Subject: Bellows suction cups for take-out robots

We build grippers for the robots that take parts out of injection moulding machines, and supply them to a large maker of plastic housings and lids. They reopen our prices every year, so we want our own range of bellows vacuum suction cups. We expect to order 50,000 sets a year. A set is nine cups of six types. It should cost us no more than €4.50 and weigh under 45 g.

Per type: number in a set, rated load, lift with that load, greatest height, greatest diameter.
- 10 mm: 2, 0.12 kg, 2 mm, 22 mm, 20 mm
- 16 mm: 2, 0.31 kg, 4 mm, 22 mm, 20 mm
- 20 mm: 1, 0.48 kg, 8 mm, 27 mm, 25 mm
- 20 mm short: 1, 0.48 kg, 4 mm, 22 mm, 25 mm
- 25 mm: 2, 0.75 kg, 7 mm, 27 mm, 30 mm
- 40 mm: 1, 1.92 kg, 7 mm, 27 mm, 45 mm

Loads are for a level, smooth, dry face at 60 kPa below ambient. "Lift" is how far the cup itself draws the part up. Each cup must land on a flat spot a quarter wider than its nominal size, and seal on faces sloping up to 10 degrees.

Our adapters stay. Each has a flat shoulder, a stem, then a wider head with a square back, and a 2.5 mm air bore. Up to 20 mm, the stem is 9.2 mm in diameter and 3.5 mm long, the head 11.5 by 3.5 mm. For 25 and 40 mm, the stem is 11.5 by 5.5 mm and the head 14.5 by 3 mm. Operators change cups by hand, without tools.

Parts arrive at up to 60 °C, often with a film of release oil. The two largest cups also pick thin lids, which must not close the air bore. If a part sticks in the mould, the cup must let go of the part and stay on its adapter. Moulded sizes go to ISO 3302-1 class M3.

## Design

**1. What the vacuum must do**

Three load cases follow from the brief: hold the part, draw it up, and let go of a stuck part before the adapter lets go of the cup.

Holding: 60 kPa on the nominal area of the 20 mm cup gives 314 mm² x 0.06 = 18.8 N. Its 0.48 kg weighs 4.7 N, a quarter of that. The same quarter applies to every type. It is no margin of four, because a loaded lip draws inward and leaks first.

Drawing up: the vacuum over the waist bore pulls the part toward the neck. That pull must at least carry the load. What is left, and the air pressure on the cones, fold the rubber.

| Type | Lip / fold / neck, mm | Height, mm | Waist bore, mm | Pull at waist, N | Load, N |
|---|---|---|---|---|---|
| 10 | 11 / 11.4 / 17.5 | 19.8 | 5.1 | 1.2 | 1.2 |
| 16 | 17.5 / 17.5 / 17.5 | 19.8 | 9.2 | 4.0 | 3.0 |
| 20 | 22 / 22.5 / 15.5 | 23.5 | 13 | 8.0 | 4.7 |
| 20 short | 22 / 22 / 17 | 19.5 | 13 | 8.0 | 4.7 |
| 25 | 26.8 / 27 / 22 | 24 | 15.4 | 11.2 | 7.4 |
| 40 | 40.5 / 40.5 / 21 | 24 | 25 | 29.5 | 18.8 |

**2. One fold and a flared lip**

Each cup has a neck, an upper cone, one outward fold, a lower cone, a waist and a lip. A plain lip without the fold is cheaper to mould, but on the 20 it is only 4 mm high and can't lift 8 mm. A second fold would add lift, but it repeats the 4 mm from waist to fold twice. The cup would stand 23.5 + 8 = 31.5 mm high, against a limit of 27 mm.

The 20 gets its lift from steep cones, at 39 and 43 degrees, with the fold 8 mm above the lip. The short 20 has its fold at 4.8 mm and a lower cone at 20 degrees. It gives up stroke for height.

**3. A neck that snaps over the adapter's head**

A straight bore would hold by friction alone, and release oil takes that away. A steel clamp ring would hold, but one 2 mm thick and 3.5 mm long round the smallest neck weighs 3 g. Nine would take the set from about 37 g to 64 g, and the ring is also another part to pay for.

So the neck has a collar that closes behind the head:

- The collar is 8.5 mm on the 9.2 mm stem and 10.5 mm on the 11.5 mm stem, a stretch of 8 and 9.5%. A rubber bore to class M3 can't be a close fit, so it is made plainly undersize.
- The pocket matches the head's diameter, 11.5 or 14.5 mm.
- The collar's back slopes 15 degrees. The head's square edge presses into it and pulls the neck face against the adapter's shoulder.

In the 40, the rated load bears on the ring between stem and head: 18.8 N / 61 mm² = 0.3 MPa.

**4. Walls that fold before they lift**

The cones are 0.8 to 1.1 mm thick, except in the 40, which spans further and has 2 mm above the fold and 1.5 mm below. The chamber follows the fold outward, so the crest works as a hinge, from 1.2 mm thick in the 10 to 2 mm in the 40.

In the 16, both 20s and the 25, a groove under the neck lets the upper cone run in beneath it. The 40's cone is long enough without one. The 10's neck is wider than its bellows, so a 6.5 mm stem joins the two.

The lip is 0.5 mm thick at its rim, to follow the part, and reaches 0.85 mm within about 1 mm, so that it fills in the mould. At 10 degrees the 40's rim must move 20.25 x tan 10° = 3.6 mm. About 5 mm stands between rim and fold.

**5. Keeping thin lids off the throat**

The 25 and 40 have three curved pads, 2.5 mm high, on the chamber's ceiling. Their undersides are 9 and 11 mm above the lip, which limits the stroke. In the 25 the gaps between pads are 2.2 mm wide, so three of them pass 3 x 2.2 x 2.5 = 16.5 mm², against 4.9 mm² in the adapter's bore. The 40's pads stand on a wider circle, under the pocket's rim, where neck and adapter back them. They are taller than its 2.25 mm waist ring, which would otherwise be crushed.

**6. Nitrile, compression moulded**

Natural rubber swells in oil. Silicone stands the heat but costs more and tears more easily. Nitrile of 50 Shore A stands oil and 60 °C, and is soft enough to fold. A thermoplastic elastomer would mould faster, but takes a set when folded warm.

The set comes to 450,000 cups a year, 50,000 or 100,000 of each type. I plan moulds of 24 impressions for the 10 and 16, 20 for each 20, 18 for the 25 and 12 for the 40. That is about 23,000 heats a year; at 7 minutes each, 2,700 hours on one press.

The process asks this of the shape:

- One core forms the chamber and the whole sealing face, so no parting line crosses the seal.
- The waist must stretch over the core's crest, by 46% in the 40 and 78% in the 10.
- The collar must ride off the pin that forms the pocket. Its sloped back allows that.

**Making**

1. Close the split bars that form groove, fold and waist. Load weighed blanks, press and cure.
2. Part the bars, blow the cups off their cores and strip them from the pins by the neck.
3. Remove flash, wash, inspect each lip and leak-test on glass.

**Fitting and service**

1. Wet the adapter and push the neck on until the head passes the collar.
2. Check that the neck face meets the shoulder, and tug.
3. Connect the vacuum. To replace a cup, shut off the vacuum and pull the cup off by its neck.

The cups contain no bought parts, hoses or cables. Air passes through the throat, 4.6 mm or wider when relaxed.

**Check against the brief**

- Height: met. The short types are 19.8 mm at most against 22, the others 24 against 27.
- Diameter: met. The widest are 17.5 against 20, 22.5 against 25, 27 against 30 and 40.5 against 45 mm.
- Landing spot: met by the free lips. The 10 is tightest, with an 11 mm lip on a 12.5 mm spot. How far the lips spread under vacuum is to be tested.
- Rated load: to be tested. I expect release at about 3 times the rating, and 2.5 times for the 40.
- Lift under load: to be tested. Estimates in table order are 2.3, 4.6, 9, 4.9, 8.2 and 8.4 mm.
- Slope of 10 degrees: to be tested.
- Thin lids: to be tested on the thinnest.
- Staying on the adapter: to be tested. I estimate that the 40 releases the part at 47 N and its neck holds 70 N.
- Changing by hand: to be tested.
- Oil and 60 °C: to be tested.
- ISO 3302-1 M3: to be measured on first mouldings.
- Mass: about 37 g estimated against 45 g; to be weighed.
- Volume: planned on one press; the cycle time is to be tested.
- Price: not yet shown against €4.50 a set. Compound, moulds, press time and trimming must be costed before release. One-piece mouldings, nitrile and many impressions help to keep the price down.

Weak spots that stay open:

- The 10's waist pull only just equals its load, so it stays partly open at full load. If it lifts less than 2 mm, its 5.1 mm waist bore must be widened.
- At full rating, the 40 drops its part at about 1.5 g of upward acceleration. Fast robots need more cups or less load, so the buyer has still to be asked for their acceleration.
- On dry upright faces I would allow half the rating until tested.
- The 10's 78% stretch off the core is the hardest release in the range. Mould trials must show that the waist doesn't tear; a wider one would stretch less.

With release oil, at a friction of about 0.1, the 40 holds only 75.4 N x 0.1 = 7.5 N on an upright face, less than half its rating. So beside each load for a level face, the ratings must give a fifth of it for oily upright parts, acceleration included. This second rating isn't in the model yet. For the 40 that is 18.8 / 5 = 3.8 N, which leaves a margin of 2 but takes more cups per part.

design.py (build123d, millimetres) builds the pieces and their assembly, and ends with product, the parts list, where each made piece names the folder of its shop programs. Its other words: bodies: what moves as one, the first standing still; order: each copy with the way it comes from, and how far; show: about six seconds of the product at work; stands: false if it is held, hung or bolted down; mounted: what a wall, door or bench holds; part_of: the larger machine; limbs: a latch, tab or flap that bends as part of its piece; carries: the load of its use; yearly: how many are made in a year; spec: the ratings, loads, sizes and flows of such a product; tools: tool points with their payload.

FILE: design.py
"""Bellows vacuum suction cups with 1.5 convolutions: one-piece nitrile mouldings of 50 Shore A, sold bare."""
from dataclasses import dataclass
from math import asin, atan2, cos, degrees, hypot, pi, radians, sin

from build123d import *


# Common to all sizes
LIP_EDGE = 0.5  # thickness of the lip at its rim
LIP_WALL = 0.85  # just inside the flat ring that meets the work first; a thinner lip would not fill
NECK_EDGE_R = 0.5
BORE_R = 0.5  # every edge of the bore; at the mouth it leads the adapter in
CEILING_R = 0.8
COLLAR_SLOPE = 15  # back of the socket's collar: it catches the adapter's head, yet rides over the mould's pin
POCKET_R = 1  # where that slope meets the pocket's wall

# Pads round the throat keep the work off it when the cup is drawn flat, and the air passes between them.
PAD_COUNT = 3
PAD_WIDTH = 2.4
PAD_START = 150
PAD_ARC = 55
PAD_HEIGHT = 2.5  # they end the stroke, and are taller than the ring of the waist so that it isn't crushed
PAD_R = 0.6

# Rating
VACUUM_BAR = 0.6  # below ambient
# The trade rates a cup on a level face at a quarter of vacuum times nominal area. That is no margin of 4:
# under load the lip draws inward, and it lets go of dry, smooth work at about 3 times the rating, the 40 at 2.5.
RATING_DIVISOR = 4
GRAVITY = 9.81
AIR_BORE = 2.5
LIP_TILT = 12
STROKE_ROOT_Z = 5.1  # on the lower cone, which folds flat
STROKE_RADIUS = 573


@dataclass(frozen=True)
class Socket:
    """The neck's bore: a collar that stretches over the adapter's stem, and behind it a pocket for the head."""
    mouth_d: float
    collar_length: float
    pocket_d: float
    depth: float  # from the neck face to the pocket's floor


@dataclass(frozen=True)
class Cup:
    """One size of cup. Its axis is z, every z is a height above the lip, and angles rise from the lip's plane."""
    nominal: float  # the diameter that it is sold and rated by
    height: float
    neck_d: float
    neck_length: float
    groove_r: float  # root of the upper cone
    upper_angle: float
    fold_d: float
    fold_z: float
    fold_r: float
    lower_angle: float
    waist_r: float
    waist_bore: float
    lip_d: float
    lip_angle: float  # back of the lip
    seal_angle: float  # sealing face: flatter, so that the lip thins toward its rim
    socket: Socket
    throat_d: float  # from the socket into the chamber
    upper_wall: float
    lower_wall: float
    chamber_r: float  # inside the fold, where the wall is the bellows' hinge
    stroke: float  # from free height to drawn flat by the rated vacuum, with no load
    ceiling_z: float = 0  # 0: the upper cone runs straight into the throat
    fold_band: float = 0  # flat on the fold's crest
    shoulder_angle: float = 0  # 0: no groove under the neck
    shoulder_r: float = 0
    stem_d: float = 0  # plain length between shoulder and bellows
    pad_circle_d: float = 0  # 0: no pads


# Two adapters serve all sizes. They are sold separately, threaded M6 x 1 male or M5 x 0.8 female.
# The head's square back presses into the collar's slope and holds the neck face against the adapter's shoulder.
# Up to size 20: stem 9.2 x 3.5, which stretches the collar 8%, and head 11.5 x 3.5
SMALL_SOCKET = Socket(mouth_d=8.5, collar_length=3.5, pocket_d=11.5, depth=7)
# Sizes 25 and 40: stem 11.5 x 5.5, which stretches the collar 9.5%, and head 14.5 x 3
LARGE_SOCKET = Socket(mouth_d=10.5, collar_length=5.5, pocket_d=14.5, depth=8.5)

CUP_20 = Cup(
    nominal=20, lip_d=22, fold_d=22.5, waist_bore=13, throat_d=5.5,
    height=23.5, neck_d=15.5, neck_length=8, socket=SMALL_SOCKET,
    shoulder_angle=45, shoulder_r=1, groove_r=1.2, upper_angle=43, fold_z=8, fold_r=1.3,
    lower_angle=39, waist_r=0.6, lip_angle=42, seal_angle=41,
    upper_wall=1.1, lower_wall=0.9, chamber_r=1, ceiling_z=13.5, stroke=10,
)
# In the 10 and 16 the thin wall follows the fold right out, so that it closes under the rated vacuum.
# Their waists stretch 78% and 63% as they are blown off the mould's core.
CUP_10 = Cup(
    nominal=10, lip_d=11, fold_d=11.4, waist_bore=5.1, throat_d=4.6,
    height=19.8, neck_d=17.5, neck_length=9, socket=SMALL_SOCKET,
    shoulder_angle=24, shoulder_r=1.5, stem_d=6.5, groove_r=1.5, upper_angle=38, fold_z=4, fold_r=0.7,
    lower_angle=24, waist_r=0.5, lip_angle=34, seal_angle=33,
    upper_wall=0.8, lower_wall=0.8, chamber_r=0.3, stroke=3,
)
CUP_16 = Cup(
    nominal=16, lip_d=17.5, fold_d=17.5, waist_bore=9.2, throat_d=5,
    height=19.8, neck_d=17.5, neck_length=9, fold_z=5, fold_r=0.9,
    socket=SMALL_SOCKET, shoulder_angle=35, shoulder_r=1.5, groove_r=1, upper_angle=40,
    lower_angle=22, waist_r=0.5, lip_angle=31, seal_angle=30,
    upper_wall=0.9, lower_wall=0.8, chamber_r=0.5, stroke=5,
)
CUP_20_SHORT = Cup(
    nominal=20, lip_d=22, fold_d=22, waist_bore=13,
    height=19.5, neck_d=17, neck_length=9,
    shoulder_angle=45, shoulder_r=1.5, groove_r=1, upper_angle=39, fold_z=4.8, fold_r=0.9,
    lower_angle=20, waist_r=0.5, lip_angle=28, seal_angle=27,
    socket=SMALL_SOCKET, throat_d=5.5,
    upper_wall=1, lower_wall=0.8, chamber_r=0.5, ceiling_z=9.5, stroke=5.5,
)
CUP_25 = Cup(
    nominal=25, lip_d=26.8, fold_d=27, waist_bore=15.4, throat_d=5,
    height=24, neck_d=22, neck_length=9.5, socket=LARGE_SOCKET,
    shoulder_angle=42, shoulder_r=1, groove_r=1, upper_angle=37, fold_z=7.3, fold_r=0.8, fold_band=1.6,
    lower_angle=28, waist_r=0.8, lip_angle=29, seal_angle=27, pad_circle_d=8.6,
    upper_wall=1.1, lower_wall=0.9, chamber_r=1.8, ceiling_z=11.5, stroke=9,
)
CUP_40 = Cup(
    nominal=40, lip_d=40.5, fold_d=40.5,
    height=24, neck_d=21, neck_length=9, socket=LARGE_SOCKET,
    groove_r=1, upper_angle=34, fold_z=7.3, fold_r=0.8, fold_band=1.6, lip_angle=23,
    lower_angle=22, waist_r=0.6, seal_angle=18, waist_bore=25, throat_d=5,
    pad_circle_d=14.5,  # under the pocket's rim, where neck and adapter back the pads
    upper_wall=2, lower_wall=1.5, chamber_r=0.6, ceiling_z=13.5, stroke=11,
)


def cone(r, z, angle, offset=0):
    """A face of the wall's section: a line through (r, z) at an angle, moved to its left by offset."""
    way = Vector(1, 0).rotate(Axis.Z, angle)
    return Vector(r, z) + way.rotate(Axis.Z, 90) * offset, way


def cylinder(d):
    return cone(d / 2, 0, 90)


def flat(z):
    return cone(0, z, 0)


def corner(first, second):
    """Where two faces meet: X is the radius, Y the height."""
    (p, u), (q, v) = first, second
    return p + u * ((q - p).cross(v).Z / u.cross(v).Z)


def lip_back(c):
    return cone(c.lip_d / 2, LIP_EDGE, -c.lip_angle)


def lower_cone(c, depth=0):
    return cone(c.fold_d / 2 - c.fold_r, c.fold_z - c.fold_band / 2, c.lower_angle, depth - c.fold_r)


def upper_cone(c, depth=0):
    return cone(c.fold_d / 2 - c.fold_r, c.fold_z + c.fold_band / 2, -c.upper_angle, c.fold_r - depth)


def outside(c):
    """Faces from the lip's rim up to the neck, each with the radius that blends it into the next."""
    faces = [(cylinder(c.lip_d), 0), (lip_back(c), c.waist_r), (lower_cone(c), c.fold_r)]
    if c.fold_band:
        faces.append((cylinder(c.fold_d), c.fold_r))
    faces.append((upper_cone(c), c.groove_r))
    if c.stem_d:
        faces.append((cylinder(c.stem_d), c.groove_r))
    if c.shoulder_angle:
        faces.append((cone(c.neck_d / 2, c.height - c.neck_length, c.shoulder_angle), c.shoulder_r))
    return faces + [(cylinder(c.neck_d), NECK_EDGE_R)]


def inside(c):
    """Faces from the neck face down the stepped bore, round the chamber and out along the sealing face."""
    land = (LIP_WALL - LIP_EDGE * cos(radians(c.lip_angle))) / sin(radians(c.lip_angle))
    s = c.socket
    faces = [
        (flat(c.height), BORE_R),
        (cylinder(s.mouth_d), BORE_R),
        (cone(s.mouth_d / 2, c.height - s.collar_length, -COLLAR_SLOPE), POCKET_R),
        (cylinder(s.pocket_d), BORE_R),
        (flat(c.height - s.depth), BORE_R),
        (cylinder(c.throat_d), BORE_R),
    ]
    if c.ceiling_z:
        faces.append((flat(c.ceiling_z), CEILING_R))
    return faces + [
        (upper_cone(c, c.upper_wall), c.chamber_r),
        (lower_cone(c, c.lower_wall), BORE_R),
        (cylinder(c.waist_bore), BORE_R),
        (cone(c.lip_d / 2 - land, 0, -c.seal_angle), 0),
        (flat(0), 0),
    ]


def bellows_cup(c):
    faces, radii = zip(*outside(c), *inside(c))
    corners = [corner(face, following) for face, following in zip(faces, faces[1:] + faces[:1])]
    with BuildPart() as cup:
        with BuildSketch(Plane.XZ):
            with BuildLine():
                FilletPolyline(corners, radius=radii, close=True)
            make_face()
        revolve(axis=Axis.Z)
        if c.pad_circle_d:
            with BuildSketch(Plane.XY.offset(c.ceiling_z)):
                with BuildLine(mode=Mode.PRIVATE):
                    pad_line = CenterArc((0, 0), c.pad_circle_d / 2, PAD_START, PAD_ARC)
                with PolarLocations(0, PAD_COUNT):
                    SlotArc(pad_line, PAD_WIDTH)
            extrude(amount=PAD_HEIGHT, dir=(0, 0, -1))
            fillet(cup.edges(Select.LAST).group_by(Axis.Z)[0], PAD_R)
    return cup.part


def make_cup_10():
    return bellows_cup(CUP_10)


def make_cup_16():
    return bellows_cup(CUP_16)


def make_cup_20():
    return bellows_cup(CUP_20)


def make_cup_20_short():
    return bellows_cup(CUP_20_SHORT)


def make_cup_25():
    return bellows_cup(CUP_25)


def make_cup_40():
    return bellows_cup(CUP_40)


def lying(c, x, y, heading):
    """On its side, the neck face over (x, y) and the lip toward heading. A fold wider than the neck lifts the lip."""
    edge = c.neck_d / 2 - NECK_EDGE_R
    rise = c.fold_d / 2 - c.fold_r - edge
    run = c.height - NECK_EDGE_R - c.fold_z - c.fold_band / 2
    lean = max(0, atan2(rise, run) + asin((c.fold_r - NECK_EDGE_R) / hypot(rise, run)))
    z = edge * cos(lean) + NECK_EDGE_R * (1 - sin(lean))
    return Pos(x, y, z) * Rot(0, 0, heading) * Rot(0, -90 - degrees(lean), 0) * Pos(0, 0, -c.height)


SIZES = {"Cup 20": CUP_20, "Cup 10": CUP_10, "Cup 16": CUP_16, "Cup 20 short": CUP_20_SHORT, "Cup 25": CUP_25, "Cup 40": CUP_40}
PLACES = {
    "Cup 20-1": lying(CUP_20, 2.9, 167.5, -90),
    "Cup 10-1": lying(CUP_10, -51.8, 174, -89),
    "Cup 10-2": lying(CUP_10, 66.1, -146.5, 160),
    "Cup 16-1": lying(CUP_16, -22.6, 168.5, -89),
    "Cup 16-2": lying(CUP_16, -36.4, -88, -81),
    "Cup 20 short-1": Pos(-76, -44.5, CUP_20_SHORT.height) * Rot(180, 0, 0),
    "Cup 25-1": lying(CUP_25, 37.6, 171.5, -77.5),
    "Cup 25-2": lying(CUP_25, 6.4, -74, 17),
    "Cup 40-1": Pos(-28.8, 15.5, 0),
}


def piece_of(copy):
    return copy.rpartition("-")[0]


def spot(copy, x, y, z):
    """A point of a cup, where that cup lies."""
    return list((PLACES[copy] * Pos(x, y, z)).position)


def direction(copy, x, y, z):
    return list(Vector(spot(copy, x, y, z)) - PLACES[copy].position)


def waist_z(c):
    return corner(lip_back(c), lower_cone(c)).Y


def slab(c, z0, z1):
    return [[-c.fold_d, -c.fold_d, z0], [c.fold_d, c.fold_d, z1]]


def tilt(copy, at_neck=False):
    """Lip and neck tilt against each other to meet sloping work."""
    c = SIZES[piece_of(copy)]
    if at_neck:
        root, moving, about = c.ceiling_z, slab(c, c.ceiling_z, c.height + LIP_EDGE), (1, 0, 0)
    else:
        root, moving, about = waist_z(c), slab(c, -LIP_EDGE, waist_z(c)), (0, 1, 0)
    return {"name": f"{piece_of(copy)}-tilt", "of": copy, "box": moving,
            "at": spot(copy, 0, 0, root), "axis": direction(copy, *about), "range": [-LIP_TILT, LIP_TILT]}


def on_arc(travel):
    return round(degrees(travel / STROKE_RADIUS), 2)


def stroke(copy, on_lip=False):
    """Vacuum draws the lip in until it and both cones lie flat."""
    c = SIZES[piece_of(copy)]
    moving = slab(c, STROKE_ROOT_Z, c.height + LIP_EDGE) if on_lip else slab(c, -LIP_EDGE, STROKE_ROOT_Z)
    return {"name": f"{piece_of(copy)}-stroke", "of": copy, "box": moving,
            "at": spot(copy, 0, STROKE_RADIUS, STROKE_ROOT_Z), "axis": direction(copy, 1 if on_lip else -1, 0, 0),
            "range": [0, on_arc(c.stroke)]}


def lip_on_fold(limb):
    """The part of a stroke that brings lip and fold together; the upper cone gives the rest."""
    c = SIZES[piece_of(limb["of"])]
    return on_arc(c.fold_z - 2 * c.lower_wall)


def rated_newtons(copy):
    nominal_area = pi * SIZES[piece_of(copy)].nominal ** 2 / 4
    return round(VACUUM_BAR / 10 * nominal_area / RATING_DIVISOR, 1)


if __name__ == "__main__":
    cup_10, cup_16, cup_25 = make_cup_10(), make_cup_16(), make_cup_25()
    assembly = Compound(children=[
        PLACES["Cup 20-1"] * make_cup_20(),  # Cup 20-1
        PLACES["Cup 10-1"] * cup_10,  # Cup 10-1
        PLACES["Cup 10-2"] * cup_10,  # Cup 10-2
        PLACES["Cup 16-1"] * cup_16,  # Cup 16-1
        PLACES["Cup 16-2"] * cup_16,  # Cup 16-2
        PLACES["Cup 20 short-1"] * make_cup_20_short(),  # Cup 20 short-1
        PLACES["Cup 25-1"] * cup_25,  # Cup 25-1
        PLACES["Cup 25-2"] * cup_25,  # Cup 25-2
        PLACES["Cup 40-1"] * make_cup_40(),  # Cup 40-1
    ])

tilts = [tilt("Cup 20-1", at_neck=True), tilt("Cup 20 short-1")]
strokes = [stroke("Cup 20-1"), stroke("Cup 25-2"), stroke("Cup 40-1", on_lip=True)]

product = {
    "name": "Bellows vacuum suction cups, 20 mm and neighbouring sizes",
    "yearly": 50000,
    "pieces": {name: {"folder": name.lower().replace(" ", "_"), "material": "rubber NBR", "finish": "black rubber"} for name in SIZES},
    "bodies": {"cups": list(PLACES)},
    "part_of": "take-out robot of an injection moulding machine",
    "stands": False,
    "mounted": list(PLACES),
    # Air pressure is the only drive, and the rubber is its own return spring.
    "limbs": strokes + tilts,
    "tools": [{"on": copy, "at": spot(copy, 0, 0, 0), "payload_kg": round(rated_newtons(copy) / GRAVITY, 2)} for copy in PLACES],
    "carries": [{"on": [copy], "newtons": rated_newtons(copy), "way": direction(copy, 0, 0, -1)} for copy in PLACES],
    "order": [{"put": [copy], "from": [0, 0, 1], "travel": 30} for copy in PLACES],
    "show": [
        {"move": {limb["name"]: LIP_TILT for limb in tilts}, "seconds": 0.8},
        {"move": {limb["name"]: -LIP_TILT for limb in tilts}, "seconds": 1.2},
        {"move": {limb["name"]: 0 for limb in tilts}, "seconds": 0.6},
        {"move": {limb["name"]: lip_on_fold(limb) for limb in strokes}, "seconds": 1.2},
        {"move": {limb["name"]: lip_on_fold(limb) for limb in strokes}, "seconds": 1.2},
        {"move": {limb["name"]: 0 for limb in strokes}, "seconds": 1},
    ],
    "spec": {
        "grams": 37,  # an estimate for all nine, from 2.6 g for the 20 mm cup
        "flows": [{"of": "air", "bar": -VACUUM_BAR, "bore": AIR_BORE, "in": spot(copy, 0, 0, LIP_EDGE),
                   "out": spot(copy, 0, 0, SIZES[piece_of(copy)].height - BORE_R)} for copy in PLACES],
    },
}
